We need a suction pool cleaner for our home range: the kind that hangs on the pool hose and lives off the water the filter pump already draws, with no cable and no battery. Our customers have a small pump and no patience, so it has to work from 4 m³/h, take up to 0.3 bar of suction, and cover about 3 m a minute over floor and walls. It should pick up leaves, sand and gravel up to 5 mm. It ends in a plug for the soft 38.1 mm cuff of our 10 m pool hose; hoses, hose weights and flow regulator we already have. Keep it within 800 x 450 x 620 mm standing and 2.5 kg dry, and it must stand up by itself on a shop floor.

People will haul it out by the hose full of water, so 100 N there, and grab it by whatever sticks out, 60 N there. It must get itself past steps and ladders without scratching them. Three seasons in sun and chlorinated water, please. Whatever wears should be changeable at home with a screwdriver at most, because we live off spares and hate returns. It should also be recognisable across a shop.

We're planning 30,000 a year, built for us under contract. The factory cost should land near €25 without hoses, so watch the number of tools and special parts. The maker is a normal consumer-goods contractor: assembly lines, bonding and welding, a toolroom, machining, and plastics and rubber moulding. It has regular suppliers for castings, pressings, springs, profiles, bar, foam, bearings and fasteners. Use whatever suits.

**Design reasoning**

## What 4 m³/h can do

The flow is 1.11 litres a second. At 0.3 bar that is at most 33 W, in water full of sand. The other cases are 100 N along the hose, 60 N on any handhold, and standing on dry land.

| Drive | At the brief's limits | Result |
|---|---|---|
| Turbine, gears and wheels | shares 33 W; shafts and bearings run in grit | too many pieces for €25 |
| One pipe, shut and opened by a valve | also stops about 11 kg of water in the 10 m hose, at 1 m/s: 11 N s a beat | jerks hose and pump |
| Two pipes that take turns | stops only one pipe's water; the hose keeps flowing | chosen |

Each pipe is 416 mm long with a 29 mm bore, so it holds 0.275 kg of water moving at 1.7 m/s. Stopping it gives 0.46 N s, or 1.8 N on average at four beats a second. Steps of 14 mm would make 3.4 m a minute, but that length is assumed: the 0.33 N s along the floor gives 2.1 kg only 0.025 J, enough for 14 mm against 1.8 N of friction.

The pipes lean at 45 degrees, so the shock drives the cleaner along the floor, hose end first. Another 100 mm of pipe would add 71 mm to both height and overhang, which the balance on land can't spare.

## Getting the flapper off its seat

A loose wedge, the flapper, rocks 16 degrees between two sloping seats, each with a port to its pipe. It needs no pin or spring. Its round apex lies in a notch between the ports, and narrow ledges beside each port are both stop and seal.

The open gap decides whether it beats. At the wedge's end it is 19.5 x 30.6 mm, or 597 mm² against the pipe's 660 mm², so the water runs faster there than in the pipe, and its low pressure draws the flapper across. With a swing of 24 degrees the gap would be about 890 mm² and the water slower than in the pipe.

I estimate 0.6 kPa across the shut port. On 1,100 mm² at 39 mm from the pivot that gives about 0.026 N m. The flapper's weight in water asks for about a tenth of that. This needs a tank test before anything else.

Side gaps widen from 0.6 to 1 mm with the flow, so that grit washes out.

## Gripping the floor without clamping to it

A soft disc 400 mm across holds the low pressure. Sealed to the floor at 0.3 bar it would clamp with 3.8 kN, so it must leak by design:

- Its 90 hollow pleats leave about 1,060 mm² open at the rim.
- Thirty studs keep the way in open under suction.
- Two side openings of 20 x 10 mm admit some water above the disc.

I estimate 70 N of hold. A 300 mm disc would keep 56 percent of that, about 39 N.

The disc turns freely on a rigid ring of the baffle plate, with 1 mm of height to spare. Under the plate, a soft pad with nine treads leaves channels 8 mm high.

## Standing on dry land

The sole has a toe that reaches 95 mm toward the pipes. The head, estimated at 0.20 kg, hangs 320 mm beyond it: 628 N mm. A 0.48 kg ballast in the nose, 130 mm behind the toe's tip, gives back 612 N mm. Under the middle of the sole the same moment would take 0.66 kg.

The head therefore has walls of only 1.8 mm, stiffened by ribs. Two foam floats in it lift that end under water. The last of the balance on land comes from the disc's thick middle.

## A hose that turns, pushes and pulls

The hose must turn freely or the cleaner repeats its path. The spigot's flange runs between a bush and a retainer, with 0.6 mm of end play. A lip seal would drag, so the seal is a running gap of 0.25 mm. That is 31 mm² of leak, about 5 percent of one pipe's bore.

The retainer is a bayonet cap. Four lugs overlap its beads by 0.8 mm over 15 mm each, so 100 N presses with about 2 MPa.

## Bumper and handhold

A bowed strap joins body and head, so it carries the cleaner past steps and serves as a handle. A ball that slides between two places on it is the fender.

With 60 N at its crown, each end takes 30 N sideways and up to 30 x 217 / 97 = 67 N along the strap. Stems in closed slots take the first, and sprung barbs the second at about 5 MPa. A pinch frees them.

## Materials and tools at 30,000 a year

| Pieces | Material | Process | Why, and what it asks |
|---|---|---|---|
| Body, foot, baffle plate, nose shell, two head shells | ASA | injection moulding | stands sun, bonds well; draft and even walls |
| Flapper, disc, foot pad | TPU, polyether grade | injection moulding | resists wear and water; hard grade for the flapper |
| Two drive tubes | PVC | stock pipe, sawn | no tool; two colours, one length |
| Ballast | stainless steel 316 | sawn bar, drilled and tapped | dense, no tool, no coating to chip |
| Two floats | closed-cell foam | moulded | one tool for both |
| Swivel bush, bumper strap | HDPE | injection moulding | slippery; springy |
| Hose spigot | acetal | injection moulding | stiff, runs well on HDPE |
| Retainer, two ball halves | PP | injection moulding | beads strip off the core; halves weld |

Body and foot are two mouldings because one tool can't draw both slanted bores and upright screw bosses. The two head shells are identical, with a tongue on one side of the seam and a groove on the other. So are the ball halves.

Even a full vacuum in a tube at 2 m depth, 1.2 bar across its wall, gives only 0.12 x 16 / 1.5 = 1.3 MPa; buckling, which governs, takes a pressure of about 2 x 3,000 x (1.5 / 30.5)³ = 0.7 MPa. The bought parts are four 3.5 x 13 screws and two M5 x 12 screws, all stainless.

The winged nose, the louvred sides and the one light blue tube are there to be recognised.

## What goes together, and what comes apart

1. Screw the ballast to the foot and cement the body on.
2. Slide in the flapper; add the disc, then the baffle plate with its four screws.
3. Stretch on the pad and click on the nose.
4. Cement in the tubes and click the strap, with its ball, into the body.
5. Close the head round its floats; add bush, spigot and retainer.
6. Cement the head onto the tubes, so that the strap clicks in.

Pad, strap and swivel come off by hand. Disc and flapper lie behind four screws.

## Check against the brief

| Target | Verdict |
|---|---|
| Works from 4 m³/h | to be tested; the flapper's start is only calculated |
| 0.3 bar suction | to be tested; 0.03 x 59 / (2 x 1.8) = 0.5 MPa in the head's wall |
| 3 m a minute | not shown; 70 N of hold will make more than 1.8 N of friction, so the disc must hold less or the shock must grow |
| Floor and walls | to be tested; 70 N hold is an estimate |
| Leaves, sand, gravel to 5 mm | to be tested; channels are 8 mm high, but the soft rim must ride over each stone and leaf, or it needs notches |
| 38.1 mm cuff | met; taper from 38.2 to 39.4 mm |
| 800 x 450 x 620 mm | met; 709 x 400 x 548 mm |
| 2.5 kg | open; an estimated 2.1 kg as drawn leaves 0.4 kg for the larger ballast and nose shell, still to be sized |
| Stands by itself | missed; it leans partly on the soft disc, so ballast and nose shell must grow |
| 100 N by the hose | to be tested; the cuff's grip sets the limit |
| 60 N on a handhold | to be tested at the strap's barbs; the nose's wings, latch and catches are still to be worked out |
| Steps and ladders, no scratches | to be tested |
| Three seasons | to be tested, the acetal spigot first, as chlorine attacks it |
| Home service | missed for the flapper's seats and the tubes; hand force on the pad to be tested |
| Recognisable in a shop | to be tested with buyers |
| 30,000 a year | not shown; moulded, sawn and bought parts only, but cycle times and cementing hours are to be worked out |
| €25 | not costed; 14 moulds and all pieces must be priced; served by stock pipe, sawn bar, shared tools and no rolling bearings |

Two weak spots stay open. The swivel leaks a little; if that starves the foot at 4 m³/h, its gap must shrink. Tubes, head and body are cemented, so a cracked tube or worn seat means replacing the whole frame. Either these become separate spares, or you must tell us that a whole frame will do.

A third is a hazard: standing relies partly on a soft disc, and a cleaner that tips over in a shop can hit a child. Before release the ballast, and the nose shell that closely surrounds it, must grow, within the 2.5 kg limit, until the sole alone keeps the cleaner up, even when it is nudged; the heavier nose may cost some hold on walls. Still to be worked out are the tilt it must withstand, the ballast's mass and shape for that, and a nose shell that clears the ballast and keeps its latch, gills and wings. The model still has the 0.48 kg ballast and the small nose shell around it.

design.py (build123d, millimetres) builds the pieces and their assembly, and ends with product, the parts list, where each made piece names the folder of its shop programs. Its other words: bodies: what moves as one, the first standing still; joins: how the copies of a body hold; joints: a tree, each at 0 in the pose drawn; holds_by: the pair that keeps a setting, or hand, or load; stops: copies that meet at the end of a range; rolls: how it runs on the floor; order: each copy with the way it comes from, and how far; show: about six seconds of the product at work; along: threaded on before the wire is fixed; yearly: how many are made in a year; spec: the ratings, loads, sizes and flows of such a product; turn: leaves its place by turning. Part 1 of 2:

FILE: design.py
"""Twin-tube suction pool cleaner: pleated disc, flapper valve, two drive tubes and a hose swivel.

The filter pump draws 4 m3/h through the foot, past the flapper and up one tube at 1.7 m/s. The flow drags the flapper onto
that tube's seat, its 0.27 kg of water stops, and the shock shoves the cleaner a step while the other tube takes over.
On land it stands by the ballast in its nose, the toe of its sole and the stiff middle of its disc. It sinks foot first; two foam floats raise its head.
On the pool's floor its weight acts well inside the treads; in open water the hose and its weights set the lean.
"""

from functools import cache
from math import atan2, cos, degrees, hypot, radians, sin, sqrt, tan

from build123d import *


DRAFT = 1  # degrees, on moulded faces
CORE_DRAFT = 0.6  # in bores and on deep ribs
WALL = 2.5
CEMENT = 0.1  # bond line
PLAY = 0.3  # between mouldings that move or click together
LEAD_IN = 0.6
FAR = 150  # reach of a cutter that runs clear of its piece
ON_BASE = (Align.CENTER, Align.CENTER, Align.MIN)

# Tube frame: z runs up the tubes from the mouths of the body's sockets, x points to the lower tube
LEAN = 45
MOUTH_X, MOUTH_Z = 104, 143
TUBES = Location((MOUTH_X, 0, MOUTH_Z), (0, 90 - LEAN, 0))
FLOOR = TUBES.inverse()  # the floor's frame, seen from the tubes

# Drive tubes: PVC pipe 32 x 1.5, cemented in their sockets against the water hammer; a rod clears them from the throat
TUBE_D, TUBE_WALL = 32, 1.5
TUBE_PITCH = 44
TUBE_EXPOSED = 360
SOCKET_D = 39
SOCKET_DEPTH = 28
TUBE_LENGTH = TUBE_EXPOSED + 2 * SOCKET_DEPTH

# Body, in the tube frame
PIVOT_Z = -46  # the flapper's apex
VEE_ANGLE = 23  # each seat against the tubes
VEE_R = 10.5  # outside, round the apex
SEAT_R = 7.2  # from the pivot to each seat
ROOF_X, ROOF_WALL = -37.4, 3  # the upper wall runs on under the nose shell
CHAMBER_HALF = 14.5  # at the apex; little wider than the ports, so that the seats are narrow ledges
SHOULDER_Z, LIP_Z = -123, -135  # lap over the foot's hood
LIP_HALF = 31.4
PANEL_HALF, PANEL_FRAME, PANEL_DEPTH, PANEL_EDGE_R = 33, 4, 4, 2.8
PANEL_FLOOR = 18  # between the louvres the panels are cored out down to the chamber's walls
LOUVRES, LOUVRE_PITCH, LOUVRE_Z = 13, 5.4, -45
LOUVRE_ROOT, LOUVRE_TIP, LOUVRE_TOP = 2.4, 1.4, 32
DUCT_TOP_Z, DUCT_KNEE, DUCT_END_Z, DUCT_END_D = -26, (17.7, -41), -112, 28.6
PORT_TOP_D, PORT_END_D = 30.8, 20.6
NOTCH_HALF, NOTCH_LIP_Z = 10.2, -49  # a flat in each port leaves the notch a full wall, which ends in a blunt lip
WEB_HALF, WEB_BLEND_R, WEB_DEPTH = 9, 10, 26
WEB_POCKET = (6.2, 12.4)
BRACKET_FINS = ((63.5, 109), (50.5, 96))  # height above the floor and tip of each
BRACKET_T, BRACKET_HALF, BRACKET_R, BRACKET_ROOT_X = 3.2, 17, 14, 54
BRACKET_TOP = BRACKET_FINS[0][0] + BRACKET_T / 2
CATCH_X, CATCH_SIZE = 48, 3.7  # lugs that hold the nose shell's heels down
CATCH_STEP = 1.8  # under each lug; the springy heel bears on it sideways
NOSE_BARB = 1.2  # of these lugs and of the latch

# Flapper: a loose wedge whose apex lies in the notch between the seats
SWING = 16  # the open gap is narrower than a tube's bore: the water is fastest there, and its suction draws the flapper off the other seat
FLAPPER_REACH = 70  # its end is an arc round the pivot, so that it closes no wedge on grit
FLAPPER_HALF, FLAPPER_TAPER = 14.7, 0.9  # at that end; the side gaps widen from 0.6 to 1 with the flow
FLAPPER_WALL, FLAPPER_RIB_Z = 4.6, -40

# Foot, in the floor's frame. It is cemented to the body, as one tool can't draw both the slanted cores and these upright bosses
FLANGE_R, FLANGE_TOP, FLANGE_T, FLANGE_EDGE_R = 63, 24, 3.8, 2
SKIRT_Z = 19
THROAT_FRONT, THROAT_REAR, THROAT_HALF, THROAT_R = -18.5, 42.2, 26.3, 1.5
BOSS_Z, BOSS_D = 12, 7.5
HOOD_REAR = 38
INLET_X, INLET_Z, INLET_SIZE, INLET_R = 3, 32, (20, 10), 3  # side openings for water
SILL_H, SILL_RAMP = 3, 2.4  # the sills stand in the nose shell's gills; their ramps lead it to its place
SCREW_CIRCLE, SCREW_ANGLES = 44, (60, 120, 240, 300)
GUSSET_R0, GUSSET_R1, GUSSET_T = 27, 50, 2.2  # from the collar through each boss
BUTTRESS_X, BUTTRESS_T, BUTTRESS_Y, BUTTRESS_TOP = -19.2, 3.6, 35.5, 58  # from the hood's front corners out to the bosses
LATCH_X, LATCH_T, LATCH_WIDTH, LATCH_Z, LATCH_HEAD = -46.4, 2.2, 8, 67, 4.5
LATCH_ROOT_FRONT, LATCH_ROOT_REAR = -47.4, -43.6

# Screws for plastics, ST3.5 x 13 in stainless A4
SCREW_D, SCREW_LENGTH, SCREW_POINT = 3.5, 13, 2.8
SCREW_HEAD_D, SCREW_HEAD_H = 6.6, 2.9
PILOT_D, PILOT_DEPTH, SCREW_HOLE_D = 2.8, 11.1, 3.9

# Ballast: stainless flat bar 60 x 30, drawn down on the flange by two screws
BALLAST_X, BALLAST_T, BALLAST_WIDTH, BALLAST_HEIGHT = -36.6, 30, 60, 35
BALLAST_SCREWS = ((2, -17), (2, 17))  # from its middle
TAP_DRILL_D, TAP_DRILL_DEPTH, TAP_DEPTH, DRILL_POINT = 4.2, 14, 11, 118
LATCH_HOLE_X, LATCH_HOLE_D = -8.5, 11  # the latch post stands through it
CRADLE_H, CRADLE_SLOPE, CRADLE_FRONT, CRADLE_WALL, CRADLE_GAP = 23, 30, -50, 2.8, 0.4  # a wall at each end, which also braces the flange

# Its screws, ISO 7045 M5 x 12 in stainless A4 with a locking patch
BOLT_D, BOLT_LENGTH, BOLT_HEAD_D, BOLT_HEAD_H, BOLT_HOLE_D = 5, 12, 9.5, 3.7, 5.5

# Baffle plate: it closes the foot from below, and carries the disc and the foot pad
BAFFLE_Z, BAFFLE_R = BOSS_Z - WALL, 62
BAFFLE_LIP_H, BAFFLE_LIP_T = 3, 1.5
OPENING_X, OPENING_SIZE = -1, (28, 44)  # set off to the front
AXLE_R, AXLE_WALL, LAND_R, LAND_Z = 55.1, 2.2, 59, 13.8  # the ring that the disc turns on, and the land that it lies on
CHEEK_T, CHEEK_Y, CHEEK_FRONT, CHEEK_REAR, CHEEK_TOP = 3.4, 11.5, 15, 31, 68  # under the flapper's edges, behind the side openings
CHEEK_WEB_TOP = 45  # a web from each to the throat's side braces it, and lets no leaf wrap round it
CHEEK_GAP = 3  # under the flapper while it runs
TOE_TIP, TOE_WIDTH = 92, 22  # the sole is longer under the tubes, which is the way it travels
TOE_TOP = ((BAFFLE_R, BOSS_Z), (66, 9.6), (TOE_TIP + 1, 5.4))
TOE_UNDER = ((LAND_R, BAFFLE_Z), (65, 6), (TOE_TIP + 1, 2.9))

# Foot pad: it stretches over the baffle plate's rim by hand, and fits one way only
TREAD_ANGLES, TREAD_H, TREAD_R, TREAD_SIZE, TREAD_DRAFT = range(60, 301, 30), 8, 52.5, (21, 7.6), 5
PAD_R, PAD_TOP, PAD_LIP, PAD_CHAMFER, MOUTH_R = 64, 13.5, 2.5, 1.4, 35
PAD_TOE_X, PAD_TOE_WALL, PAD_TOE_TOP = 54, 3, (10, 7)  # its top falls from the rim to the tip, under the disc
HEAD_POCKET_D = 7.4  # over each screw
CORING_Z, TREAD_CORING, HEEL_CORING, HEEL_CORING_X = 4, (15.5, 2.4), (5, 13), 60.5  # pockets from above, which even out the walls

# Pleated disc
DISC_R, DISC_BORE_R = 200, 56
HUB_R, HUB_BOTTOM, HUB_MID, HUB_TOP = 67.5, 14, 16.1, 18.2
DISC_STUDS, DISC_STUD_R, DISC_STUD_SIZE, DISC_STUD_Z = 30, 105, (13, 4.4), 0.5  # they keep the way to the foot open under suction
CONE_TOP, CONE_T = 15.4, 4.3
SMOOTH_R, SMOOTH_TOP, SMOOTH_T = 117, 9, 3.4
SKIRT_T = 2.8
PLEATS, PLEAT_WALL, PLEAT_CREST, PLEAT_FLANK, PLEAT_DEPTH = 90, 1.6, 3.3, 18, 6.3
PLEAT_RAMP, PLEAT_RISE = 19, 11
PLEAT_KNEE, PLEAT_RIM_Z = (130, 11.6), 6.3

# Nose shell, in the floor's frame
NOSE_BASE, NOSE_TOP, NOSE_BACK = 15, 99, 62  # extent of the hull before it is trimmed
NOSE_HALF, NOSE_TUMBLE = 39.6, 2.2  # half width at the base; lean of the sides
CREST_HALF = 22
NOSE_ROWS = (  # z; x of the crest, of the valley beside it, and of the shoulder's end; slope of the front
    (15, -68.3, -64.5, -46, 88),
    (29, -67.4, -62.3, -44, 82),
    (43, -64.2, -57.3, -40, 71),
    (57, -57, -48.8, -33, 55),
    (71, -42.8, -35.4, -20, 40),
    (85, -23, -16.3, -3, 32),
    (99, 7, 10.5, 22, 23),
)
NOSE_EDGE = ((-12, 98), (17, 72.5), (45.4, 33.5))  # arc along the side panels
HEEL_TOP, HEEL_X = 31.5, 52.5
TONGUE_X, TONGUE_R, TONGUE_Z = -24, 21.5, 84  # round end of the crest
CHIN_X, CHIN_Z = -54, 20  # it laps over the flange's rim
GILL_FRONT, GILL_REAR, GILL_TOP, GILL_R = -12, 14.5, 43, 7  # water opening under each wing
WING_ROWS = (  # y, and the camber of the upper face as x, z
    (32, ((-50, 21), (-41, 36), (-26, 48), (-3, 55), (30, 58))),
    (52, ((-51, 19), (-41, 33), (-26, 45), (-3, 52), (30, 55))),
    (72, ((-51, 18), (-40, 30), (-25, 42), (-3, 50), (30, 53))),
    (92, ((-49, 16), (-37, 27), (-23, 38), (-3, 48), (30, 52))),
    (112, ((-47, 10), (-31, 24), (-18, 35), (0, 46), (30, 52))),
)
WING_LEADING = ((-44, 34), (-44.5, 60), (-39.5, 86), (-29, 107))
WING_TIP = (1, 107)
WING_TRAILING = ((-6, 88), (-8, 68), (-1, 53), (13, 45), (29, 38.5))
WING_SKIN, WING_EDGE_R = (2, 0, -3.8), 2.6  # from the upper face to the lower; round edge
WING_LAND = ((39, 25.6), (52, 23.5), (78, 22.1), (108, 23.5))  # y, z of the land that blunts the leading edge from below
WING_ROOT_Y, WING_BLEND_R = 39.7, 2.5
WINDOW_X, WINDOW_SIZE = -42.6, (8.4, 13)
PLAQUE_X, PLAQUE_SIZE, PLAQUE_Z, PLAQUE_SLOPE = -42, (25, 20), 72.3, 42
LUG_X, LUG_SIZE, LUG_HEIGHT = (-51.5, -35), 6, 1.8
PIP_X, PIP_Z, PIP_D, PIP_H = -16, 58, 5, 1.2
GROOVE_Y, GROOVE_X, GROOVE_D, GROOVE_LEAN = 11, -68, 3.4, 7

# Head: two like shells, round the middle of the ball, in the tube frame
HEAD_Z = 440
BALL_X, BALL_R = 59, 50  # half axes across the tubes, and the other two
BALL_WALL = 1.8
SEAM_FIN, SEAM_T = 3.2, 2
RIBS, RIB_PITCH, RIB_Z, RIB_HEIGHT, RIB_SHORT, RIB_TIP = 10, 8, -35, 7, 2, 1.3
COLLAR_Z, COLLAR_PITCH, COLLAR_FINS, COLLAR_AXES, COLLAR_TIP = -73.5, 9.5, 3, (61, 29), 2
STOP_T, STOP_D = 2, 29.4  # ring that each tube butts on
BEAD_Z, BEAD_D, BEAD_TIP = 47, 60, 2.4
STUB_D, STUB_BORE, STUB_TOP = 48, 43.6, 62
FLOAT_X, FLOAT_R = 42.5, 28  # flat face and rim of each float
VANE_ROOT = 2.1  # of the splitter, and of the walls that keep the floats out of the stream; these needn't seal
PORT_Z = -33  # where each tube's bore opens into the ball
SPLITTER_TOP = 0  # vane between the two jets
TONGUE_SIZE, TONGUE_SPAN = (1.2, 1), (-28, 36)

# Swivel, on the head's axis
NECK_D, NECK_Z, NECK_TOP, NECK_RING_D, NECK_RING_TOP = 55.4, 48.6, 70, 47, 74.5
BAYONET_Z, BAYONET_DEPTH, BAYONET_H, BAYONET_FLANK = 53.5, 1, 3.6, 0.3  # four lugs on the stub over four beads in the retainer
BAYONET_LUG, BAYONET_TURN, BAYONET_PLAY = 15, 45, 0.2  # width of a lug; from open to locked, either way
CLICK_R, CLICK_H = 2, 0.55  # a rib under two of the lugs clicks into a notch in the bead
BUSH_LENGTH, BUSH_FLANGE_T = 14, 1.5
TAIL_D, THRUST_D, THRUST_T, END_PLAY = 39.2, 47.2, 2.8, 0.6
GATE_FLAT = 0.6  # on the rim of the spigot's flange; it keeps the gate's scar off the retainer
JOURNAL_D, JOURNAL_TOP = 42.2, 73.8
SPIGOT_D, SPIGOT_TIP_D, SPIGOT_TOP = 39.4, 38.2, 115  # a taper that wedges in the soft 38.1 mm cuff of a 1 1/2 in pool hose
SPIGOT_LEAD = (0.6, 1.6)  # chamfer that starts the cuff
SPIGOT_RINGS, SPIGOT_RING_T = (76.5, 83.75, 91), 2.6
SPIGOT_BORE, TAIL_BORE = 33.8, 35.2

# Bumper strap, in the tube frame
STRAP_LOW_X, STRAP_HIGH_X = 50, 48
STRAP_CORNERS = ((STRAP_LOW_X, -38, 28), (128, 40, 100), (155, 148, 205), (118, 260, 115), (STRAP_HIGH_X, 325, 42))  # x, z, radius
STRAP_WIDTH, STRAP_T, STRAP_EDGE_T, STRAP_RIB_H, STRAP_RIB_T = 22, 3.8, 3.4, 10.5, 4.2
# Each end is a side-release buckle: the rib runs on as a stem, and the band's edges are sprung arms whose notches straddle a fin
LOW_ARMS, HIGH_ARMS = (-37, -75), (338, 374.3)  # z of root and tip
STEM_HALF, SLIT_Y, NOTCH_Y, ARM_RAMP = 2.3, (2, 5.4), 8.6, 6  # both sides of a slit, floor of a notch, ramp at the tip
LEDGE_Z, LEDGE_SIDES, LEDGE_HALF = -66.7, (47, 53.5), 13  # a pad under the upper bracket fin, square to the pull on the barbs
STEM_SIDES, STEM_TOP, SLOT_Z = (46, 53.7), -55, -92  # of the lower stem; where its slot ends
FINGER_X, FINGERS = 42.3, ((62, 68), (49, 55.5), (39.5, 44))  # their tips, and their undersides and tops above the floor
BUMPER_D, BUMPER_WALL, BUMPER_DIMPLE = 36, 2.2, (4, 0.5)  # the ball is a fender, open to the water
BUMPER_LOW, BUMPER_HIGH = 57, 48  # its two places, from the strap's first and last corner; it is slid from one to the other
DETENT_D, DETENT_DEPTH, DETENT_R = 2.5, 0.6, 3  # springy pins in the ball, and their hollows in the rib


def slope(angle):
    return tan(radians(angle))


def on_floor(x, z):
    """A point of the tube frame as x, z of the floor's frame."""
    point = (TUBES * Pos(x, 0, z)).position
    return point.X, point.Z


def drafted(profile, half, taper=DRAFT):
    """A profile in the parting plane, drawn out to both sides with draft."""
    with BuildPart() as prism:
        extrude(profile, half, both=True, taper=taper)
    return prism.part


def side_profile(*points):
    with BuildSketch(Plane.XZ) as profile:
        with BuildLine():
            Polyline(*points, close=True)
        make_face()
    return profile.sketch


def blade(tip, reach, taper=DRAFT):
    """A drafted plate about z = 0, whose thickness is tip at y = reach on both sides."""
    root = tip + 2 * reach * slope(taper)
    with BuildPart() as plate:
        with BuildSketch(Plane.YZ):
            Polygon((-reach, -tip / 2), (0, -root / 2), (reach, -tip / 2), (reach, tip / 2), (0, root / 2), (-reach, tip / 2), align=None)
        extrude(amount=FAR, both=True)
    return plate.part


def turned(*points):
    """A body of revolution about z, from its points as radius, z."""
    with BuildPart() as body:
        revolve(side_profile(*points), Axis.Z)
    return body.part


# Body


def vee(radius, end_z, roof_x=None, roof_draft=0):
    """The V round the flapper's pivot; its upper side turns parallel to the tubes at roof_x."""
    angle = radians(VEE_ANGLE)
    x, z = radius * cos(angle), PIVOT_Z + radius * sin(angle)
    end_x = x + (z - end_z) * tan(angle)
    upper = [(-end_x, end_z)]
    if roof_x:
        knee_z = z - (-roof_x - x) / tan(angle)
        upper = [(roof_x - (knee_z - end_z) * slope(roof_draft), end_z), (roof_x, knee_z)]
    with BuildSketch(Plane.XZ) as outline:
        with BuildLine():
            ThreePointArc((-x, z), (0, PIVOT_Z + radius), (x, z))
            Polyline((x, z), (end_x, end_z), *upper, (-x, z))
        make_face()
    return outline.sketch


def tube_places(z=0):
    return [(side * TUBE_PITCH / 2, 0, z) for side in (-1, 1)]


def nose_half(z, wall=0):
    return NOSE_HALF - wall - (z - NOSE_BASE) * slope(NOSE_TUMBLE)


@cache
def body_skin():
    frame_r = VEE_R - PANEL_FRAME - PANEL_HALF * slope(DRAFT)
    recess_end = SHOULDER_Z + WALL
    with BuildPart() as panel:
        with BuildSketch(Plane.XZ.offset(-PANEL_FLOOR)):
            add(vee(frame_r, recess_end, ROOF_X + PANEL_FRAME + 1).moved(Plane.XZ.location.inverse()))
        extrude(amount=PANEL_FLOOR - PANEL_HALF - PANEL_DEPTH, taper=-DRAFT)
        with BuildSketch(Plane.YZ):
            with Locations([(0, LOUVRE_Z - k * LOUVRE_PITCH) for k in range(LOUVRES)]):
                Polygon((PANEL_FLOOR - 1, -LOUVRE_ROOT / 2), (LOUVRE_TOP, -LOUVRE_TIP / 2), (LOUVRE_TOP, LOUVRE_TIP / 2), (PANEL_FLOOR - 1, LOUVRE_ROOT / 2), align=None)
        extrude(amount=FAR, both=True, mode=Mode.SUBTRACT)
        with BuildSketch(Plane.XZ.offset(-LIP_HALF)):
            add(vee(frame_r - 1, LIP_Z - 1, ROOF_X + PANEL_FRAME + 2).moved(Plane.XZ.location.inverse()))
            with Locations((0, recess_end + 1)):
                Rectangle(FAR, FAR, align=(Align.CENTER, Align.MAX), mode=Mode.INTERSECT)
        extrude(amount=-PANEL_DEPTH, taper=-2 * DRAFT)
    with BuildPart() as web:
        blend_y = WEB_HALF + WEB_BLEND_R
        with BuildSketch():
            Rectangle(TUBE_PITCH / 2, blend_y * 1.5)
            with Locations((0, -blend_y), (0, blend_y)):
                Circle(WEB_BLEND_R, mode=Mode.SUBTRACT)
        extrude(amount=-2 * WEB_DEPTH)
        add(blade(2 * WEB_DEPTH - 1, blend_y, 2 * DRAFT), mode=Mode.INTERSECT)
    with BuildPart() as skin:
        # valve chamber with its two louvred panels
        add(drafted(vee(VEE_R, LIP_Z, ROOF_X), PANEL_HALF))
        rims = [e for e in skin.edges() if abs(abs(e.center().Y) - PANEL_HALF) < 0.01 and e.center().Z > LIP_Z + 1]
        fillet(rims, PANEL_EDGE_R)
        add([panel.part, panel.part.mirror(Plane.XZ)], mode=Mode.SUBTRACT)
        # sockets, ducts and the web between them
        duct = turned((0, DUCT_END_Z), (DUCT_END_D / 2, DUCT_END_Z), DUCT_KNEE, (SOCKET_D / 2, DUCT_TOP_Z), (SOCKET_D / 2, 0), (0, 0))
        with Locations(tube_places()):
            add(duct.rotate(Axis.Z, 90))
        add(web.part)
        with Locations((0, 0, PIVOT_Z)):
            Box(TUBE_PITCH / 2, WALL, -PIVOT_Z - 1, align=ON_BASE)
        # bracket fins for the strap
        for height, tip in BRACKET_FINS:
            with BuildPart(mode=Mode.PRIVATE) as fin:
                with BuildSketch() as plan:
                    with Locations((BRACKET_ROOT_X, 0)):
                        Rectangle(tip - BRACKET_ROOT_X, 2 * BRACKET_HALF, align=(Align.MIN, Align.CENTER))
                    fillet(plan.vertices().group_by(Axis.X)[-1], BRACKET_R)
                extrude(amount=BRACKET_T, both=True)
                add(blade(BRACKET_T - 2 * (BRACKET_HALF + 1) * slope(DRAFT), BRACKET_HALF + 1), mode=Mode.INTERSECT)
            add(fin.part.moved(FLOOR * Pos(0, 0, height)))
        front, back = LEDGE_SIDES
        add(drafted(side_profile((front, LEDGE_Z), (back, LEDGE_Z), (back, LEDGE_Z + back - front)), LEDGE_HALF, CORE_DRAFT))
        # catches for the nose shell, with a lead-in on top
        catch_y = nose_half(HEEL_TOP, WALL) + NOSE_BARB
        catch_z = HEEL_TOP  # its draft leaves the play at the tip
        with BuildPart(mode=Mode.PRIVATE) as catch:
            with BuildSketch(Plane.XZ.offset(-PANEL_FLOOR)):
                with Locations((CATCH_X, catch_z)):
                    Rectangle(CATCH_SIZE, CATCH_SIZE, align=(Align.CENTER, Align.MIN))
            extrude(amount=PANEL_FLOOR - catch_y, taper=DRAFT)
            chamfer(catch.faces().sort_by(Axis.Y)[-1].edges().sort_by(Axis.Z)[-1], NOSE_BARB + PLAY)
            with BuildSketch(Plane.XZ.offset(-PANEL_FLOOR)):
                with Locations((CATCH_X, catch_z)):
                    Rectangle(CATCH_SIZE, 2 * CATCH_STEP)
            extrude(amount=PANEL_FLOOR + NOSE_BARB - catch_y, taper=DRAFT)
        add([catch.part.moved(FLOOR), catch.part.mirror(Plane.XZ).moved(FLOOR)])
    return skin.part


def hood_half(z):
    return THROAT_HALF + WALL - (z - BOSS_Z) * slope(CORE_DRAFT)


@cache
def body_chamber():
    """The room of the flapper, the lap for the foot's hood, and what the foot's flange cuts off."""
    end_z = LIP_Z - 25
    outline = vee(SEAT_R, end_z, ROOF_X + ROOF_WALL, CORE_DRAFT)
    top_z = PIVOT_Z + VEE_R
    end_half = CHAMBER_HALF + (top_z - end_z) * slope(CORE_DRAFT)
    low, high = (hood_half(z) + CEMENT for z in (0, FAR))
    with BuildPart() as hood_sides:
        with BuildSketch(Plane.YZ):
            Polygon((-low, 0), (low, 0), (high, FAR), (-high, FAR), align=None)
        extrude(amount=FAR, both=True)
    with BuildPart() as lap:
        extrude(outline, PANEL_HALF, both=True)
        split(bisect_by=Plane.XY.offset(SHOULDER_Z), keep=Keep.BOTTOM)
        add(hood_sides.part.moved(FLOOR), mode=Mode.INTERSECT)
    with BuildPart() as sole:
        add(Solid.make_box(FAR, FAR, FAR, Plane((-FAR / 2, -FAR / 2, FLANGE_TOP - FAR))).moved(FLOOR))
        split(bisect_by=Plane.YZ.offset(-ROOF_X - 2 * ROOF_WALL))
        split(bisect_by=Plane.XY.offset(end_z))
    with BuildPart() as room:
        extrude(outline, PANEL_HALF, both=True)
        with Locations(Location((0, 0, PIVOT_Z), (90, 0, -90))):
            Cylinder(SEAT_R + PLAY, 2 * PANEL_HALF)  # the notch
        with Locations((0, 0, NOTCH_LIP_Z)):
            Box(2 * NOTCH_HALF + PLAY, PORT_TOP_D / 2, SEAT_R, align=(Align.CENTER, Align.CENTER, Align.MAX))  # the ends of its lips
        with BuildSketch(Plane.YZ):
            Polygon((-end_half, end_z), (end_half, end_z), (CHAMBER_HALF, top_z), (-CHAMBER_HALF, top_z), align=None)
        extrude(amount=FAR, both=True, mode=Mode.INTERSECT)
        add([lap.part, sole.part])
    return room.part


@cache
def body_bores():
    """Both sockets with their ports, and the pocket that cores out the web."""
    bottom_r = TUBE_D / 2 + CEMENT / 2
    mouth_r = bottom_r + SOCKET_DEPTH * slope(CORE_DRAFT)
    bore = turned((0, DUCT_END_Z), (PORT_END_D / 2, DUCT_END_Z), (PORT_TOP_D / 2, -SOCKET_DEPTH), (bottom_r, -SOCKET_DEPTH),
                  (mouth_r, -LEAD_IN), (mouth_r + LEAD_IN, 0), (mouth_r + LEAD_IN, 1), (0, 1))
    with BuildPart() as bores:
        with Locations(tube_places()):
            add(bore.rotate(Axis.Z, 90))
        flat = [((TUBE_PITCH - TUBE_D) / 2, -SOCKET_DEPTH - 1), (NOTCH_HALF, PIVOT_Z + WALL), (NOTCH_HALF + (PIVOT_Z - DUCT_END_Z) * slope(CORE_DRAFT), DUCT_END_Z)]
        extrude(side_profile(*flat, *[(-x, z) for x, z in flat[::-1]]), PANEL_HALF, both=True, mode=Mode.SUBTRACT)
        with BuildSketch(Plane.XY.offset(1)):
            RectangleRounded(*WEB_POCKET, 1.5)
        extrude(amount=WALL - WEB_DEPTH - 1, taper=CORE_DRAFT)
    return bores.part


@cache
def body_slots():
    """The closed slots in the bracket's fins: through both for the strap's stem, and across the upper one for its arms."""
    front, back = FINGER_X - PLAY / 2, STEM_SIDES[1] + PLAY / 2
    with BuildPart() as slots:
        with BuildSketch(Plane.XY.offset(SLOT_Z)):
            with Locations(((front + back) / 2, 0)):
                Rectangle(back - front, 2 * STEM_HALF + PLAY)
        extrude(amount=STEM_TOP - SLOT_Z, taper=-CORE_DRAFT)
        with BuildSketch(Plane.XY.offset(LOW_ARMS[1] + ARM_RAMP)):
            with Locations((STRAP_LOW_X, 0)):
                Rectangle(STRAP_T + CEMENT, 2 * NOTCH_Y + CEMENT)
        extrude(amount=STEM_TOP - LOW_ARMS[1] - ARM_RAMP, taper=-CORE_DRAFT)
    return slots.part


@cache
def make_body():
    with BuildPart() as body:
        add(body_skin())
        add(body_chamber(), mode=Mode.SUBTRACT)
        add(body_bores(), mode=Mode.SUBTRACT)
        add(body_slots(), mode=Mode.SUBTRACT)
    return body.part


# Flapper and baffle


def flapper_outline(inset=0):
    """A wedge with a round apex and an arc for its end, hanging down from its pivot."""
    angle, radius, reach = radians(VEE_ANGLE - SWING / 2), SEAT_R - inset, FLAPPER_REACH - inset
    face = sqrt(reach**2 - radius**2)
    x, z = radius * cos(angle), radius * sin(angle)
    corner_x, corner_z = x + face * sin(angle), z - face * cos(angle)
    with BuildSketch(Plane.XZ) as outline:
        with BuildLine():
            ThreePointArc((-x, z), (0, radius), (x, z))
            Line((x, z), (corner_x, corner_z))
            ThreePointArc((corner_x, corner_z), (0, -reach), (-corner_x, corner_z))
            Line((-corner_x, corner_z), (-x, z))
        make_face()
        if inset:
            with Locations((0, FLAPPER_RIB_Z)):
                Rectangle(FAR, inset * 0.6, mode=Mode.SUBTRACT)
    return outline.sketch


@cache
def flapper_pockets():
    with BuildPart() as pockets:
        extrude(flapper_outline(FLAPPER_WALL).moved(Pos(0, FLAPPER_HALF + 1, 0)), FLAPPER_HALF + 1 - FLAPPER_WALL / 2, dir=(0, -1, 0), taper=DRAFT)
    return pockets.part


def flapper_side(side):
    return Plane((0, side * FLAPPER_HALF, -FLAPPER_REACH), z_dir=(0, side, slope(FLAPPER_TAPER)))


@cache
def make_flapper():
    with BuildPart() as flapper:
        extrude(flapper_outline(), FLAPPER_HALF + 1, both=True)
        for side in (-1, 1):
            split(bisect_by=flapper_side(side), keep=Keep.BOTTOM)
        add([flapper_pockets(), flapper_pockets().mirror(Plane.XZ)], mode=Mode.SUBTRACT)
    return flapper.part


def throat_plan(z, grow=0):
    """The throat's outline at its lower end, laid at height z."""
    with BuildSketch(Plane.XY.offset(z)) as plan:
        with Locations(((THROAT_FRONT + THROAT_REAR) / 2, 0)):
            RectangleRounded(THROAT_REAR - THROAT_FRONT + 2 * grow, 2 * (THROAT_HALF + grow), max(THROAT_R + grow, 0.5))
    return plan.sketch


BAFFLE_SCREWS = [(SCREW_CIRCLE * cos(radians(a)), SCREW_CIRCLE * sin(radians(a))) for a in SCREW_ANGLES]


def toe_plan(z, grow=0):
    """The toe's outline, from the middle of the foot to its round tip, laid at height z."""
    with BuildSketch(Plane.XY.offset(z)) as plan:
        with Locations((TOE_TIP / 2, 0)):
            SlotOverall(TOE_TIP + 2 * grow, TOE_WIDTH + 2 * grow)
    return plan.sketch


def toe(*top, grow=0):
    """The baffle plate's toe, from its underside up to the given line."""
    with BuildPart() as tongue:
        extrude(toe_plan(0, grow), SKIRT_Z, taper=-DRAFT)
        extrude(side_profile(*TOE_UNDER, *top[::-1], (LAND_R, top[0][1])), TOE_WIDTH, both=True, mode=Mode.INTERSECT)
    return tongue.part


@cache
def make_baffle():
    pivot_x, pivot_z = on_floor(0, PIVOT_Z)
    axle_top, inside = FLANGE_TOP - FLANGE_T - CEMENT, AXLE_R - AXLE_WALL
    with BuildPart() as cheeks:
        cheek_x, cheek_y, web_end = (CHEEK_FRONT + CHEEK_REAR) / 2, CHEEK_Y + CHEEK_T / 2, THROAT_HALF - PLAY
        with BuildSketch(Plane.XY.offset(BOSS_Z)):
            with Locations([(cheek_x, side * cheek_y) for side in (-1, 1)]):
                Rectangle(CHEEK_REAR - CHEEK_FRONT, CHEEK_T)
        extrude(amount=CHEEK_TOP - BOSS_Z, taper=CORE_DRAFT)
        with BuildSketch(Plane.XY.offset(BOSS_Z)):
            with Locations([(cheek_x, side * (cheek_y + web_end) / 2) for side in (-1, 1)]):
                Rectangle(WALL, web_end - cheek_y)
        extrude(amount=CHEEK_WEB_TOP - BOSS_Z, taper=CORE_DRAFT)
        with Locations(Location((pivot_x, 0, pivot_z), (90, 0, 0))):
            Cylinder(FLAPPER_REACH + CHEEK_GAP, FAR, mode=Mode.SUBTRACT)  # the flapper drops on this arc when the pump stops
    with BuildPart() as baffle:
        # plate, with a rim for the foot pad, and the land and the axle for the disc
        add(turned((0, BAFFLE_Z), (BAFFLE_R - LEAD_IN, BAFFLE_Z), (BAFFLE_R, BAFFLE_Z + LEAD_IN), (BAFFLE_R, BOSS_Z), (LAND_R, BOSS_Z), (LAND_R - CEMENT, LAND_Z), (AXLE_R, LAND_Z),
                   (AXLE_R - CEMENT, axle_top - LEAD_IN), (AXLE_R - CEMENT - LEAD_IN, axle_top), (inside + PLAY / 2, axle_top), (inside, BOSS_Z), (0, BOSS_Z)))
        add(toe(*TOE_TOP))
        # lip that locates it in the throat
        extrude(throat_plan(BOSS_Z, -PLAY / 2), BAFFLE_LIP_H, taper=3 * DRAFT)
        extrude(throat_plan(BOSS_Z, -PLAY / 2 - BAFFLE_LIP_T), BAFFLE_LIP_H, taper=-DRAFT, mode=Mode.SUBTRACT)
        add(cheeks.part)
        with BuildSketch(Plane.XY.offset(BAFFLE_Z)) as openings:
            with Locations((OPENING_X, 0)):
                Rectangle(*OPENING_SIZE)
            fillet(openings.vertices(), 2)
            with Locations(BAFFLE_SCREWS):
                Circle(SCREW_HOLE_D / 2)
        extrude(amount=WALL, mode=Mode.SUBTRACT)
    return baffle.part


# Foot, ballast, foot pad and screws

BALLAST = Location((BALLAST_X, 0, FLANGE_TOP))
BALLAST_BOLTS = [(BALLAST_X + x, y) for x, y in BALLAST_SCREWS]
TREADS = [Rot(0, 0, angle) * Pos(TREAD_R, 0) for angle in TREAD_ANGLES]


def below_tube_plane(x, draft=0):
    """The plane along the tubes at x of their frame, looking up and forward."""
    return Plane(TUBES * Location((x, 0, SHOULDER_Z), (0, draft - 90, 0)))


@cache
def foot_throat():
    with BuildPart() as throat:
        extrude(throat_plan(BOSS_Z), FAR / 2, taper=CORE_DRAFT)
        split(bisect_by=below_tube_plane(ROOF_X + ROOF_WALL + WALL), keep=Keep.BOTTOM)
        split(bisect_by=Plane(TUBES * Pos(0, 0, SHOULDER_Z + 1)), keep=Keep.BOTTOM)
    return throat.part


@cache
def foot_chute():
    """The lower seat's slope, carried on through the flange: the flapper slides out over it."""
    angle = radians(VEE_ANGLE)
    x, z = on_floor(SEAT_R * cos(angle), PIVOT_Z + SEAT_R * sin(angle))
    seat = [(x + PLAY - (z - level) / slope(LEAN + VEE_ANGLE), level) for level in (BOSS_Z + 2, FLANGE_TOP + 1)]
    with BuildPart() as chute:
        extrude(side_profile(*seat, (HOOD_REAR + 1, FLANGE_TOP + 1), (HOOD_REAR + 1, BOSS_Z + 2)), THROAT_HALF - PLAY, both=True)
    return chute.part


@cache
def foot_inlet():
    with BuildPart() as inlet:
        with BuildSketch(Plane.XZ.offset(WALL - THROAT_HALF)):
            with Locations((INLET_X, INLET_Z)):
                RectangleRounded(*INLET_SIZE, INLET_R)
        extrude(amount=-FAR / 2, taper=-DRAFT)
    return inlet.part


@cache
def make_foot():
    under = FLANGE_TOP - FLANGE_T
    grow = hood_half(FLANGE_TOP) - THROAT_HALF
    with BuildPart() as hood:
        extrude(throat_plan(FLANGE_TOP, grow), FAR / 2, taper=CORE_DRAFT)
        split(bisect_by=below_tube_plane(ROOF_X + ROOF_WALL - CEMENT / 2, CORE_DRAFT), keep=Keep.BOTTOM)
        split(bisect_by=Plane(TUBES * Pos(0, 0, SHOULDER_Z)), keep=Keep.BOTTOM)
        split(bisect_by=Plane((HOOD_REAR, 0, FLANGE_TOP), z_dir=(1, 0, slope(3 * DRAFT))), keep=Keep.BOTTOM)
    with BuildPart() as cradle:
        with BuildSketch(Plane.XY.offset(FLANGE_TOP)):
            with Locations([((CRADLE_FRONT + BUTTRESS_X) / 2, side * (BALLAST_WIDTH / 2 + CRADLE_GAP + CRADLE_WALL / 2)) for side in (-1, 1)]):
                Rectangle(BUTTRESS_X - CRADLE_FRONT, CRADLE_WALL)
        extrude(amount=CRADLE_H + 1, taper=CORE_DRAFT)
        split(bisect_by=Plane(Location((BUTTRESS_X, 0, FLANGE_TOP + CRADLE_H), (0, -CRADLE_SLOPE, 0))), keep=Keep.BOTTOM)
    with BuildPart() as latch:
        back = LATCH_X + LATCH_T
        barb = WINDOW_X - WINDOW_SIZE[0] / 2 - NOSE_BARB
        extrude(side_profile((LATCH_ROOT_FRONT, FLANGE_TOP), (LATCH_ROOT_REAR, FLANGE_TOP), (back, LATCH_Z), (back - CEMENT, LATCH_Z + LATCH_HEAD),
                             (LATCH_X + 0.8, LATCH_Z + LATCH_HEAD), (barb, LATCH_Z + 1), (barb, LATCH_Z), (LATCH_X, LATCH_Z)), LATCH_WIDTH, both=True)
        add(blade(LATCH_WIDTH, LATCH_Z + LATCH_HEAD, CORE_DRAFT).rotate(Axis.X, 90), mode=Mode.INTERSECT)
    with BuildPart() as buttress:
        with BuildSketch(Plane.XY.offset(FLANGE_TOP)):
            with Locations((BUTTRESS_X, 0)):
                Rectangle(BUTTRESS_T, 2 * BUTTRESS_Y)
        extrude(amount=BUTTRESS_TOP - FLANGE_TOP, taper=CORE_DRAFT)
        chamfer(buttress.edges().filter_by(Axis.X).group_by(Axis.Z)[-1], BUTTRESS_Y - THROAT_HALF - WALL)
    with BuildPart() as sills:
        with BuildSketch(Plane.XY.offset(FLANGE_TOP)):
            with Locations([((GILL_FRONT + GILL_REAR) / 2, side * nose_half(FLANGE_TOP, WALL / 2)) for side in (-1, 1)]):
                Rectangle(GILL_REAR - GILL_FRONT - PLAY, WALL)
        extrude(amount=SILL_H, taper=5 * DRAFT)
        ends = sills.edges().filter_by(Axis.Y).group_by(Axis.Z)[-1]
        chamfer(ends, SILL_RAMP)
    with BuildPart() as foot:
        # flange, with a rim that keeps the disc's hub down
        add(turned((0, under), (FLANGE_R - WALL - PLAY, under), (FLANGE_R - WALL, SKIRT_Z), (FLANGE_R, SKIRT_Z), (FLANGE_R - CEMENT, FLANGE_TOP), (0, FLANGE_TOP)))
        fillet(foot.edges().filter_by(GeomType.CIRCLE).sort_by(Axis.Z)[-1], FLANGE_EDGE_R)
        add([hood.part, buttress.part, cradle.part, latch.part, sills.part])
        # collar, gussets and screw bosses under it
        pin_lean = PILOT_DEPTH / 2 * slope(CORE_DRAFT)
        extrude(throat_plan(BOSS_Z, WALL + PLAY), under - BOSS_Z, taper=-DRAFT)
        with BuildSketch(Plane.XY.offset(under)):
            with Locations([Rot(0, 0, angle) * Pos((GUSSET_R0 + GUSSET_R1) / 2, 0) for angle in SCREW_ANGLES]):
                Rectangle(GUSSET_R1 - GUSSET_R0, GUSSET_T)
        extrude(amount=BOSS_Z + 1 - under, taper=DRAFT)
        chute_back = side_profile((THROAT_REAR + 1, BOSS_Z + 1), (THROAT_REAR + 2 * WALL + 0.5, under + 1), (THROAT_REAR + 1, under + 1))
        add(drafted(chute_back, THROAT_HALF - WALL - 1))
        with Locations([(x, y, BOSS_Z) for x, y in BAFFLE_SCREWS]):
            Cone(BOSS_D / 2, BOSS_D / 2 + (under - BOSS_Z) * slope(DRAFT), under - BOSS_Z, align=ON_BASE)
            Cone(PILOT_D / 2 + pin_lean, PILOT_D / 2 - pin_lean, PILOT_DEPTH, align=ON_BASE, mode=Mode.SUBTRACT)
            Cone(PILOT_D / 2 + LEAD_IN, PILOT_D / 2, LEAD_IN, align=ON_BASE, mode=Mode.SUBTRACT)
        with Locations([(x, y, under) for x, y in BALLAST_BOLTS]):
            Cylinder(BOLT_HOLE_D / 2, FLANGE_T, align=ON_BASE, mode=Mode.SUBTRACT)
        add(foot_throat(), mode=Mode.SUBTRACT)
        add(foot_chute(), mode=Mode.SUBTRACT)
        add([foot_inlet(), foot_inlet().mirror(Plane.XZ)], mode=Mode.SUBTRACT)
    return foot.part


@cache
def make_ballast():
    with BuildPart() as ballast:
        Box(BALLAST_T, BALLAST_WIDTH, 2 * BALLAST_HEIGHT, align=ON_BASE)
        split(bisect_by=Plane(Location((0, 0, BALLAST_HEIGHT), (0, -LEAN, 0))), keep=Keep.BOTTOM)
        point = TAP_DRILL_D / 2 / slope(DRILL_POINT / 2)
        with Locations(BALLAST_SCREWS):
            add(turned((0, 0), (BOLT_D / 2, 0), (BOLT_D / 2, TAP_DEPTH), (TAP_DRILL_D / 2, TAP_DEPTH), (TAP_DRILL_D / 2, TAP_DRILL_DEPTH), (0, TAP_DRILL_DEPTH + point)), mode=Mode.SUBTRACT)
        with Locations((LATCH_HOLE_X, 0)):
            Cylinder(LATCH_HOLE_D / 2, BALLAST_HEIGHT, align=ON_BASE, mode=Mode.SUBTRACT)
    return ballast.part


@cache
def make_ballast_screw():
    with BuildPart() as screw:
        add(turned((0, -BOLT_LENGTH), (BOLT_D / 2 - LEAD_IN, -BOLT_LENGTH), (BOLT_D / 2, LEAD_IN - BOLT_LENGTH), (BOLT_D / 2, 0), (BOLT_HEAD_D / 2, 0),
                   (BOLT_HEAD_D / 2, BOLT_HEAD_H * 0.45), (BOLT_HEAD_D * 0.3, BOLT_HEAD_H), (0, BOLT_HEAD_H)))
        with BuildSketch(Plane.XY.offset(BOLT_HEAD_H)):
            Rectangle(BOLT_D, 1)
            Rectangle(1, BOLT_D)
        extrude(amount=-BOLT_HEAD_H / 2, mode=Mode.SUBTRACT)
    return screw.part


@cache
def foot_pad_room():
    """What the baffle plate takes up in the pad: its rim under the lip, its toe under a cap, and the screws' heads."""
    lip_r = BAFFLE_R - PAD_LIP
    with BuildPart() as opening:
        add(toe((TOE_TIP + 1, PAD_TOP + 1), grow=CEMENT))
        split(bisect_by=Plane.YZ.offset(TOE_TIP - PAD_LIP), keep=Keep.BOTTOM)
    with BuildPart() as room:
        add(turned((0, BAFFLE_Z), (BAFFLE_R, BAFFLE_Z), (BAFFLE_R, BOSS_Z), (lip_r, BOSS_Z), (lip_r, PAD_TOP - LEAD_IN), (lip_r + LEAD_IN + 1, PAD_TOP + 1), (0, PAD_TOP + 1)))
        add([toe(*TOE_TOP, grow=CEMENT), opening.part])
        with Locations([(x, y, BAFFLE_Z - SCREW_HEAD_H - PLAY) for x, y in BAFFLE_SCREWS]):
            Cone(HEAD_POCKET_D / 2, HEAD_POCKET_D / 2 + CEMENT, SCREW_HEAD_H + 2 * PLAY, align=ON_BASE)
        with BuildSketch(Plane.XY.offset(CORING_Z)):
            with Locations(TREADS):
                SlotOverall(*TREAD_CORING)
            with Locations((HEEL_CORING_X, 0)):
                RectangleRounded(*HEEL_CORING, 2)
        extrude(amount=BAFFLE_Z - CORING_Z, taper=-2 * DRAFT)
    return room.part


@cache
def foot_pad_skin():
    tip = TOE_TIP + PAD_TOE_WALL
    with BuildPart() as toe_tread:
        with BuildSketch(Plane.XY.offset(PAD_TOE_TOP[0])):
            with Locations(((PAD_TOE_X + tip) / 2, 0)):
                SlotOverall(tip - PAD_TOE_X, TOE_WIDTH + 2 * PAD_TOE_WALL)
        extrude(amount=-PAD_TOE_TOP[0], taper=2 * DRAFT)
        split(bisect_by=Plane((PAD_R, 0, PAD_TOE_TOP[0]), z_dir=(PAD_TOE_TOP[0] - PAD_TOE_TOP[1], 0, tip - PAD_R)), keep=Keep.BOTTOM)
    with BuildPart() as pad:
        add(turned((MOUTH_R + LEAD_IN, TREAD_H), (PAD_R - LEAD_IN, TREAD_H), (PAD_R, TREAD_H + LEAD_IN), (PAD_R - CEMENT, PAD_TOP - PAD_CHAMFER), (PAD_R - PAD_CHAMFER, PAD_TOP), (MOUTH_R, PAD_TOP), (MOUTH_R, TREAD_H + LEAD_IN)))
        # treads; leaves and gravel run in through the channels between them, which are 8 high and 14 to 40 wide
        with BuildSketch(Plane.XY.offset(TREAD_H)):
            with Locations(TREADS):
                SlotOverall(*TREAD_SIZE)
        extrude(amount=-TREAD_H, taper=TREAD_DRAFT)
        with Locations(BAFFLE_SCREWS):
            Cone(HEAD_POCKET_D / 2 + 1, HEAD_POCKET_D / 2 + 2, TREAD_H, align=ON_BASE)
        add(toe_tread.part)
    return pad.part


@cache
def make_foot_pad():
    with BuildPart() as pad:
        add(foot_pad_skin())
        add(foot_pad_room(), mode=Mode.SUBTRACT)
    return pad.part


@cache
def make_screw():
    with BuildPart() as screw:
        add(turned((0, -SCREW_LENGTH), (SCREW_D / 10, -SCREW_LENGTH), (SCREW_D / 2, SCREW_POINT - SCREW_LENGTH), (SCREW_D / 2, 0), (SCREW_HEAD_D / 2, 0),
                   (SCREW_HEAD_D / 2, SCREW_HEAD_H * 0.58), (SCREW_HEAD_D / 3, SCREW_HEAD_H), (0, SCREW_HEAD_H)))
        with BuildSketch(Plane.XY.offset(SCREW_HEAD_H)):
            Rectangle(SCREW_D, 0.8)
            Rectangle(0.8, SCREW_D)
        extrude(amount=-SCREW_HEAD_H / 2, mode=Mode.SUBTRACT)
    return screw.part

# Pleated disc


def pleat(sunk):
    """One radial fold; sunk by the wall's thickness, it is the hollow under that fold."""
    knee_r, knee_z = PLEAT_KNEE
    fall = (knee_z - PLEAT_RIM_Z) / (DISC_R - knee_r)
    start_r = knee_r - PLEAT_RAMP
    top = PLEAT_CREST / 2 - sunk * slope(45 - PLEAT_FLANK / 2)
    base = top + PLEAT_DEPTH * slope(PLEAT_FLANK)
    with BuildPart() as fold:
        with BuildSketch(Plane((start_r, 0, knee_z + PLEAT_RAMP * fall - sunk), x_dir=(0, 1, 0), z_dir=(1, 0, -fall))):
            Polygon((-base, -PLEAT_DEPTH), (base, -PLEAT_DEPTH), (top, 0), (-top, 0), align=None)
        extrude(amount=DISC_R + 3 - start_r)
        # it rises out of the smooth cone by a ramp
        split(bisect_by=Plane((knee_r, 0, knee_z - sunk), z_dir=(-slope(PLEAT_RISE), 0, 1)), keep=Keep.BOTTOM)
    return fold.part


def segment(*points):
    """The slice of a body of revolution that holds one pleat."""
    with BuildPart() as piece:
        revolve(side_profile(*points).rotate(Axis.Z, -180 / PLEATS), Axis.Z, 360 / PLEATS)
    return piece.part


@cache
def disc_upper():
    """One segment of all that lies under the disc's upper face."""
    with BuildPart() as upper:
        add(segment((DISC_BORE_R, -WALL), (DISC_R + 5, -WALL), (DISC_R + 5, SKIRT_T), (DISC_R, SKIRT_T), (SMOOTH_R, SMOOTH_TOP), (HUB_R, CONE_TOP),
                    (HUB_R - 1, HUB_TOP), (DISC_BORE_R, HUB_TOP)))
        fillet(upper.edges().filter_by(GeomType.CIRCLE).group_by(Axis.Z)[-1].sort_by(SortBy.RADIUS)[-1], 2)
        add(pleat(0))
        Cylinder(DISC_R, FAR, rotation=(0, 0, 180), mode=Mode.INTERSECT)
    return upper.part


@cache
def disc_lower(stud):
    """One segment of all that lies under its lower face."""
    with BuildPart() as lower:
        add(segment((DISC_BORE_R - 1, -2 * WALL), (DISC_R + 8, -2 * WALL), (DISC_R + 8, 0), (DISC_R, 0), (SMOOTH_R, SMOOTH_TOP - SMOOTH_T), (HUB_R + 0.5, CONE_TOP - CONE_T),
                    (PAD_R + 1, HUB_BOTTOM), (DISC_BORE_R + LEAD_IN, HUB_BOTTOM), (DISC_BORE_R, HUB_MID), (DISC_BORE_R - 1, HUB_MID)))
        add(pleat(PLEAT_WALL))
        if stud:
            with BuildSketch(Plane.XY.offset(DISC_STUD_Z)):
                with Locations((DISC_STUD_R, 0)):
                    SlotOverall(*DISC_STUD_SIZE)
            extrude(amount=SMOOTH_TOP, taper=-2 * DRAFT, mode=Mode.SUBTRACT)
    return lower.part


def all_round(plain, studded=None):
    """Segments patterned into a full ring, knitted from their faces."""
    cuts = [Plane.XZ.rotated((0, 0, side * 180 / PLEATS)) for side in (-1, 1)]
    kinds = [[face for face in piece.faces() if not any(all(cut.contains(v) for v in face.vertices()) for cut in cuts)] for piece in (plain, studded or plain)]
    return Solid(Shell([place * face for k, place in enumerate(PolarLocations(0, PLEATS).locations) for face in kinds[k % (PLEATS // DISC_STUDS) == 1]]))


def disc_segment(stud):
    with BuildPart() as one_pleat:
        add(disc_upper())
        add(disc_lower(stud), mode=Mode.SUBTRACT)
    return one_pleat.part


@cache
def make_disc():
    with BuildPart() as disc:
        add(all_round(disc_segment(False), disc_segment(True)))
    return disc.part


# Nose shell


@cache
def nose_hull(wall=0):
    """A crest between two round shoulders, lofted through level sections; with wall, the room inside it."""
    with BuildPart() as hull:
        for z, crest, valley, shoulder, front in NOSE_ROWS:
            back, half = wall / sin(radians(front)), nose_half(z, wall)
            crest, valley, shoulder = crest + back, valley + back, shoulder + back / 2
            with BuildSketch(Plane.XY.offset(z)):
                with BuildLine():
                    ThreePointArc((valley, -CREST_HALF), (crest, 0), (valley, CREST_HALF))
                    for side in (-1, 1):
                        Bezier((valley, side * CREST_HALF), (valley + (shoulder - valley) / 10, side * (half - 2)), (valley + (shoulder - valley) / 4, side * half), (shoulder, side * half))
                    Polyline((shoulder, -half), (NOSE_BACK + wall, -half), (NOSE_BACK + wall, half), (shoulder, half))
                make_face()
        loft()
    return hull.part


def wing_vault(skins):
    """All that lies under a wing's upper face, when that is moved down by so many skins."""
    with BuildPart() as vault:
        for y, camber in WING_ROWS:
            with BuildSketch(Plane.XZ.offset(-y)):
                with BuildLine():
                    Spline(*camber)
                    Polyline(camber[-1], (camber[-1][0], 0), (camber[0][0], 0), camber[0])
                make_face()
        loft()
    return vault.part.moved(Location(Vector(WING_SKIN) * skins))


def wing_plan():
    """The wing seen from above, drawn up with draft."""
    height = NOSE_TOP / 2
    with BuildPart() as plan:
        for z, shrink in ((NOSE_BASE, 0), (NOSE_BASE + height, height * slope(1.5 * DRAFT))):
            leading = [(x + shrink, y - shrink * (y == WING_TIP[1])) for x, y in WING_LEADING]
            trailing = [(x - shrink, y - shrink) for x, y in (WING_TIP, *WING_TRAILING)]
            with BuildSketch(Plane.XY.offset(z)) as outline:
                with BuildLine():
                    Spline(*leading)
                    Line(leading[-1], trailing[0])
                    Spline(*trailing)
                    Polyline(trailing[-1], (trailing[-1][0], leading[0][1]), leading[0])
                make_face()
                fillet(outline.vertices().filter_by_position(Axis.Y, WING_TIP[1] - 3, FAR), 2 * WING_EDGE_R)
        loft()
    return plan.part


@cache
def nose_skin():
    """The outside, solid down to the hull's base."""
    with BuildPart() as wing:
        add(wing_vault(0))
        add(wing_plan(), mode=Mode.INTERSECT)
        upper = max(wing.faces(), key=lambda face: face.area * face.normal_at().Z)
        fillet([edge for edge in upper.edges() if edge.center().Y > WING_ROOT_Y], WING_EDGE_R)
    plaque_top = Plane(Location((PLAQUE_X, 0, PLAQUE_Z), (0, -PLAQUE_SLOPE, 0)))
    start_z = PLAQUE_Z - PLAQUE_SIZE[0]
    with BuildPart() as lugs:
        with BuildSketch(Plane.XY.offset(PLAQUE_Z - PLAQUE_SIZE[0] * 0.6)):
            for x, way in zip(LUG_X, (180, 0)):
                with Locations((x, 0)):
                    RegularPolygon(LUG_SIZE * 0.65, 3, rotation=way)
        extrude(amount=PLAQUE_SIZE[0] * 1.2, taper=DRAFT)
        split(bisect_by=plaque_top.offset(LUG_HEIGHT), keep=Keep.BOTTOM)
    with BuildPart() as plaque:
        for z, grow in ((start_z, 1), (start_z + 2 * PLAQUE_SIZE[0], -1)):
            with BuildSketch(Plane.XY.offset(z)):
                with Locations((PLAQUE_X, 0)):
                    SlotOverall(PLAQUE_SIZE[0] + grow, PLAQUE_SIZE[1] + grow)
        loft()
        split(bisect_by=plaque_top, keep=Keep.BOTTOM)
    with BuildPart() as trim:
        # the edge along the body's panels, which ends in a heel
        with BuildSketch(Plane.XZ):
            with BuildLine():
                ThreePointArc(*NOSE_EDGE)
                Polyline(NOSE_EDGE[-1], (NOSE_EDGE[-1][0] + 0.5, HEEL_TOP), (HEEL_X - 1, HEEL_TOP), (HEEL_X, HEEL_TOP - 2), (HEEL_X + 1, 0), (FAR, 0), (FAR, FAR), (NOSE_EDGE[0][0] - 1, FAR), NOSE_EDGE[0])
            make_face()
        extrude(amount=FAR, both=True)
        # round end of the crest
        with BuildSketch(Plane.XY.offset(TONGUE_Z)):
            with Locations((TONGUE_X + TONGUE_R * 0.35, 0)):
                Rectangle(TONGUE_R * 2, 2 * CREST_HALF + 3, align=(Align.MIN, Align.CENTER))
        extrude(amount=FAR / 3, taper=-DRAFT)
        with Locations((TONGUE_X, 0, TONGUE_Z - 1)):
            Cone(TONGUE_R, TONGUE_R - 1, FAR / 3 + 2, align=ON_BASE, mode=Mode.SUBTRACT)
    with BuildPart() as skin:
        add(nose_hull())
        add([wing.part, wing.part.mirror(Plane.XZ)])
        fillet([edge for edge in skin.edges(Select.NEW) if edge.center().Z > NOSE_BASE + 1], WING_BLEND_R)
        add(trim.part, mode=Mode.SUBTRACT)
        add([plaque.part, lugs.part])
        for side in (-1, 1):
            with Locations(Location((PIP_X, side * (nose_half(PIP_Z) - 1), PIP_Z), (-90 * side, 0, 0))):
                Cone(PIP_D / 2 + 0.5, PIP_D / 2 - 0.7, PIP_H + 1, align=ON_BASE)
            with Locations(Location((GROOVE_X, side * GROOVE_Y, NOSE_BASE - 1), (0, GROOVE_LEAN, 0))):
                Cylinder(GROOVE_D / 2, FAR / 3, align=ON_BASE, mode=Mode.SUBTRACT)
        # latch window, with a ledge for the barb
        with BuildSketch(Plane.XY.offset(LATCH_Z - 7)):
            with Locations((WINDOW_X, 0)):
                Rectangle(WINDOW_SIZE[0] - 0.2, WINDOW_SIZE[1])
        extrude(amount=FAR / 3, taper=-DRAFT, mode=Mode.SUBTRACT)
        with BuildSketch(Plane.XY.offset(LATCH_Z - PLAY)):
            with Locations((WINDOW_X - 2, 0)):
                Rectangle(WINDOW_SIZE[0], WINDOW_SIZE[1] - 1)
        extrude(amount=FAR / 3, taper=-DRAFT, mode=Mode.SUBTRACT)
    return skin.part


@cache
def nose_relief():
    """What is open from below: under the wings, the gills, and the seat on the foot's flange."""
    with BuildPart() as under_wing:
        add(wing_vault(1))
        with BuildSketch(Plane.YZ):
            with BuildLine():
                Spline(*WING_LAND)
                Polyline(WING_LAND[-1], (WING_LAND[-1][0], 0), (WING_LAND[0][0], 0), WING_LAND[0])
            make_face()
        extrude(amount=FAR / 2, dir=(-1, 0, 0))
        split(bisect_by=Plane((0, WING_ROOT_Y, NOSE_BASE), z_dir=(0, 1, -slope(CORE_DRAFT))))
    lean = GILL_TOP * slope(2 * DRAFT)
    with BuildPart() as relief:
        with BuildSketch(Plane.XZ) as seat:
            with BuildLine():
                Polyline((-FAR / 2, 0), (-FAR / 2, CHIN_Z), (CHIN_X, CHIN_Z), (CHIN_X + 1, FLANGE_TOP), (GILL_FRONT, FLANGE_TOP), (GILL_FRONT + lean, GILL_TOP),
                         (GILL_REAR - lean, GILL_TOP), (GILL_REAR, FLANGE_TOP), (FAR / 2, FLANGE_TOP), (FAR / 2, 0), close=True)
            make_face()
            fillet(seat.vertices().group_by(Axis.Y)[-1], GILL_R)
        extrude(amount=WING_ROOT_Y + 1, both=True)
        Cone(FLANGE_R + 1, FLANGE_R + PLAY, FLANGE_TOP, align=ON_BASE)
        add([under_wing.part, under_wing.part.mirror(Plane.XZ)])
    return relief.part


@cache
def make_nose_shell():
    with BuildPart() as nose:
        add(nose_skin())
        add(nose_hull(WALL), mode=Mode.SUBTRACT)
        add(nose_relief(), mode=Mode.SUBTRACT)
    return nose.part


# Drive tubes and head


@cache
def make_drive_tube():
    with BuildPart() as tube:
        with BuildSketch():
            Circle(TUBE_D / 2)
            Circle(TUBE_D / 2 - TUBE_WALL, mode=Mode.SUBTRACT)
        extrude(amount=TUBE_LENGTH)
    return tube.part


HEAD_MOUTH_Z = TUBE_EXPOSED - HEAD_Z


def head_ball(wall=0):
    with BuildPart() as ball:
        with BuildSketch(Plane.XZ):
            Ellipse(BALL_X - wall, BALL_R - wall)
            split(bisect_by=Plane.XZ)
        revolve(axis=Axis.X)
    return ball.part.rotate(Axis.X, 90)


def drafted_end(z, way):
    """The end face at z of a head shell, which looks along way."""
    return Plane((0, 0, z), z_dir=(0, slope(CORE_DRAFT), way))


def seam_band(side, grow):
    """The tongue (or, grown, its groove) on one side of the seam."""
    width, height = TONGUE_SIZE[0] + 2 * grow, TONGUE_SIZE[1] + grow
    with BuildPart() as band:
        with BuildSketch(Plane.XZ):
            Ellipse(BALL_X + width / 2, BALL_R + width / 2)
            Ellipse(BALL_X - width / 2, BALL_R - width / 2, mode=Mode.SUBTRACT)
            with Locations((side * FAR / 2, sum(TONGUE_SPAN) / 2)):
                Rectangle(FAR, TONGUE_SPAN[1] - TONGUE_SPAN[0] + 2 * grow, mode=Mode.INTERSECT)
        extrude(amount=side * height)
    return band.part


def bayonet_cross(width):
    """Two level bars crossed on the neck's axis: the lugs' places, or the gaps that let them in."""
    with BuildPart() as cross:
        with BuildSketch(Plane.XZ):
            with Locations((0, BAYONET_Z)):
                Trapezoid(width + 4 * BAYONET_H * slope(2 * DRAFT), 4 * BAYONET_H, 90 - 2 * DRAFT)
        extrude(amount=NECK_D / 2, both=True)
        add(cross.part.rotate(Axis.Z, 90))
    return cross.part


def click_rib(grow=0):
    with BuildPart() as rib:
        with Locations((0, STUB_D / 2 + CLICK_H - CLICK_R, BEAD_Z)):
            Cylinder(CLICK_R + grow, BAYONET_Z + 1 - BEAD_Z, align=ON_BASE, rotation=(0, 0, -90))
    return rib.part
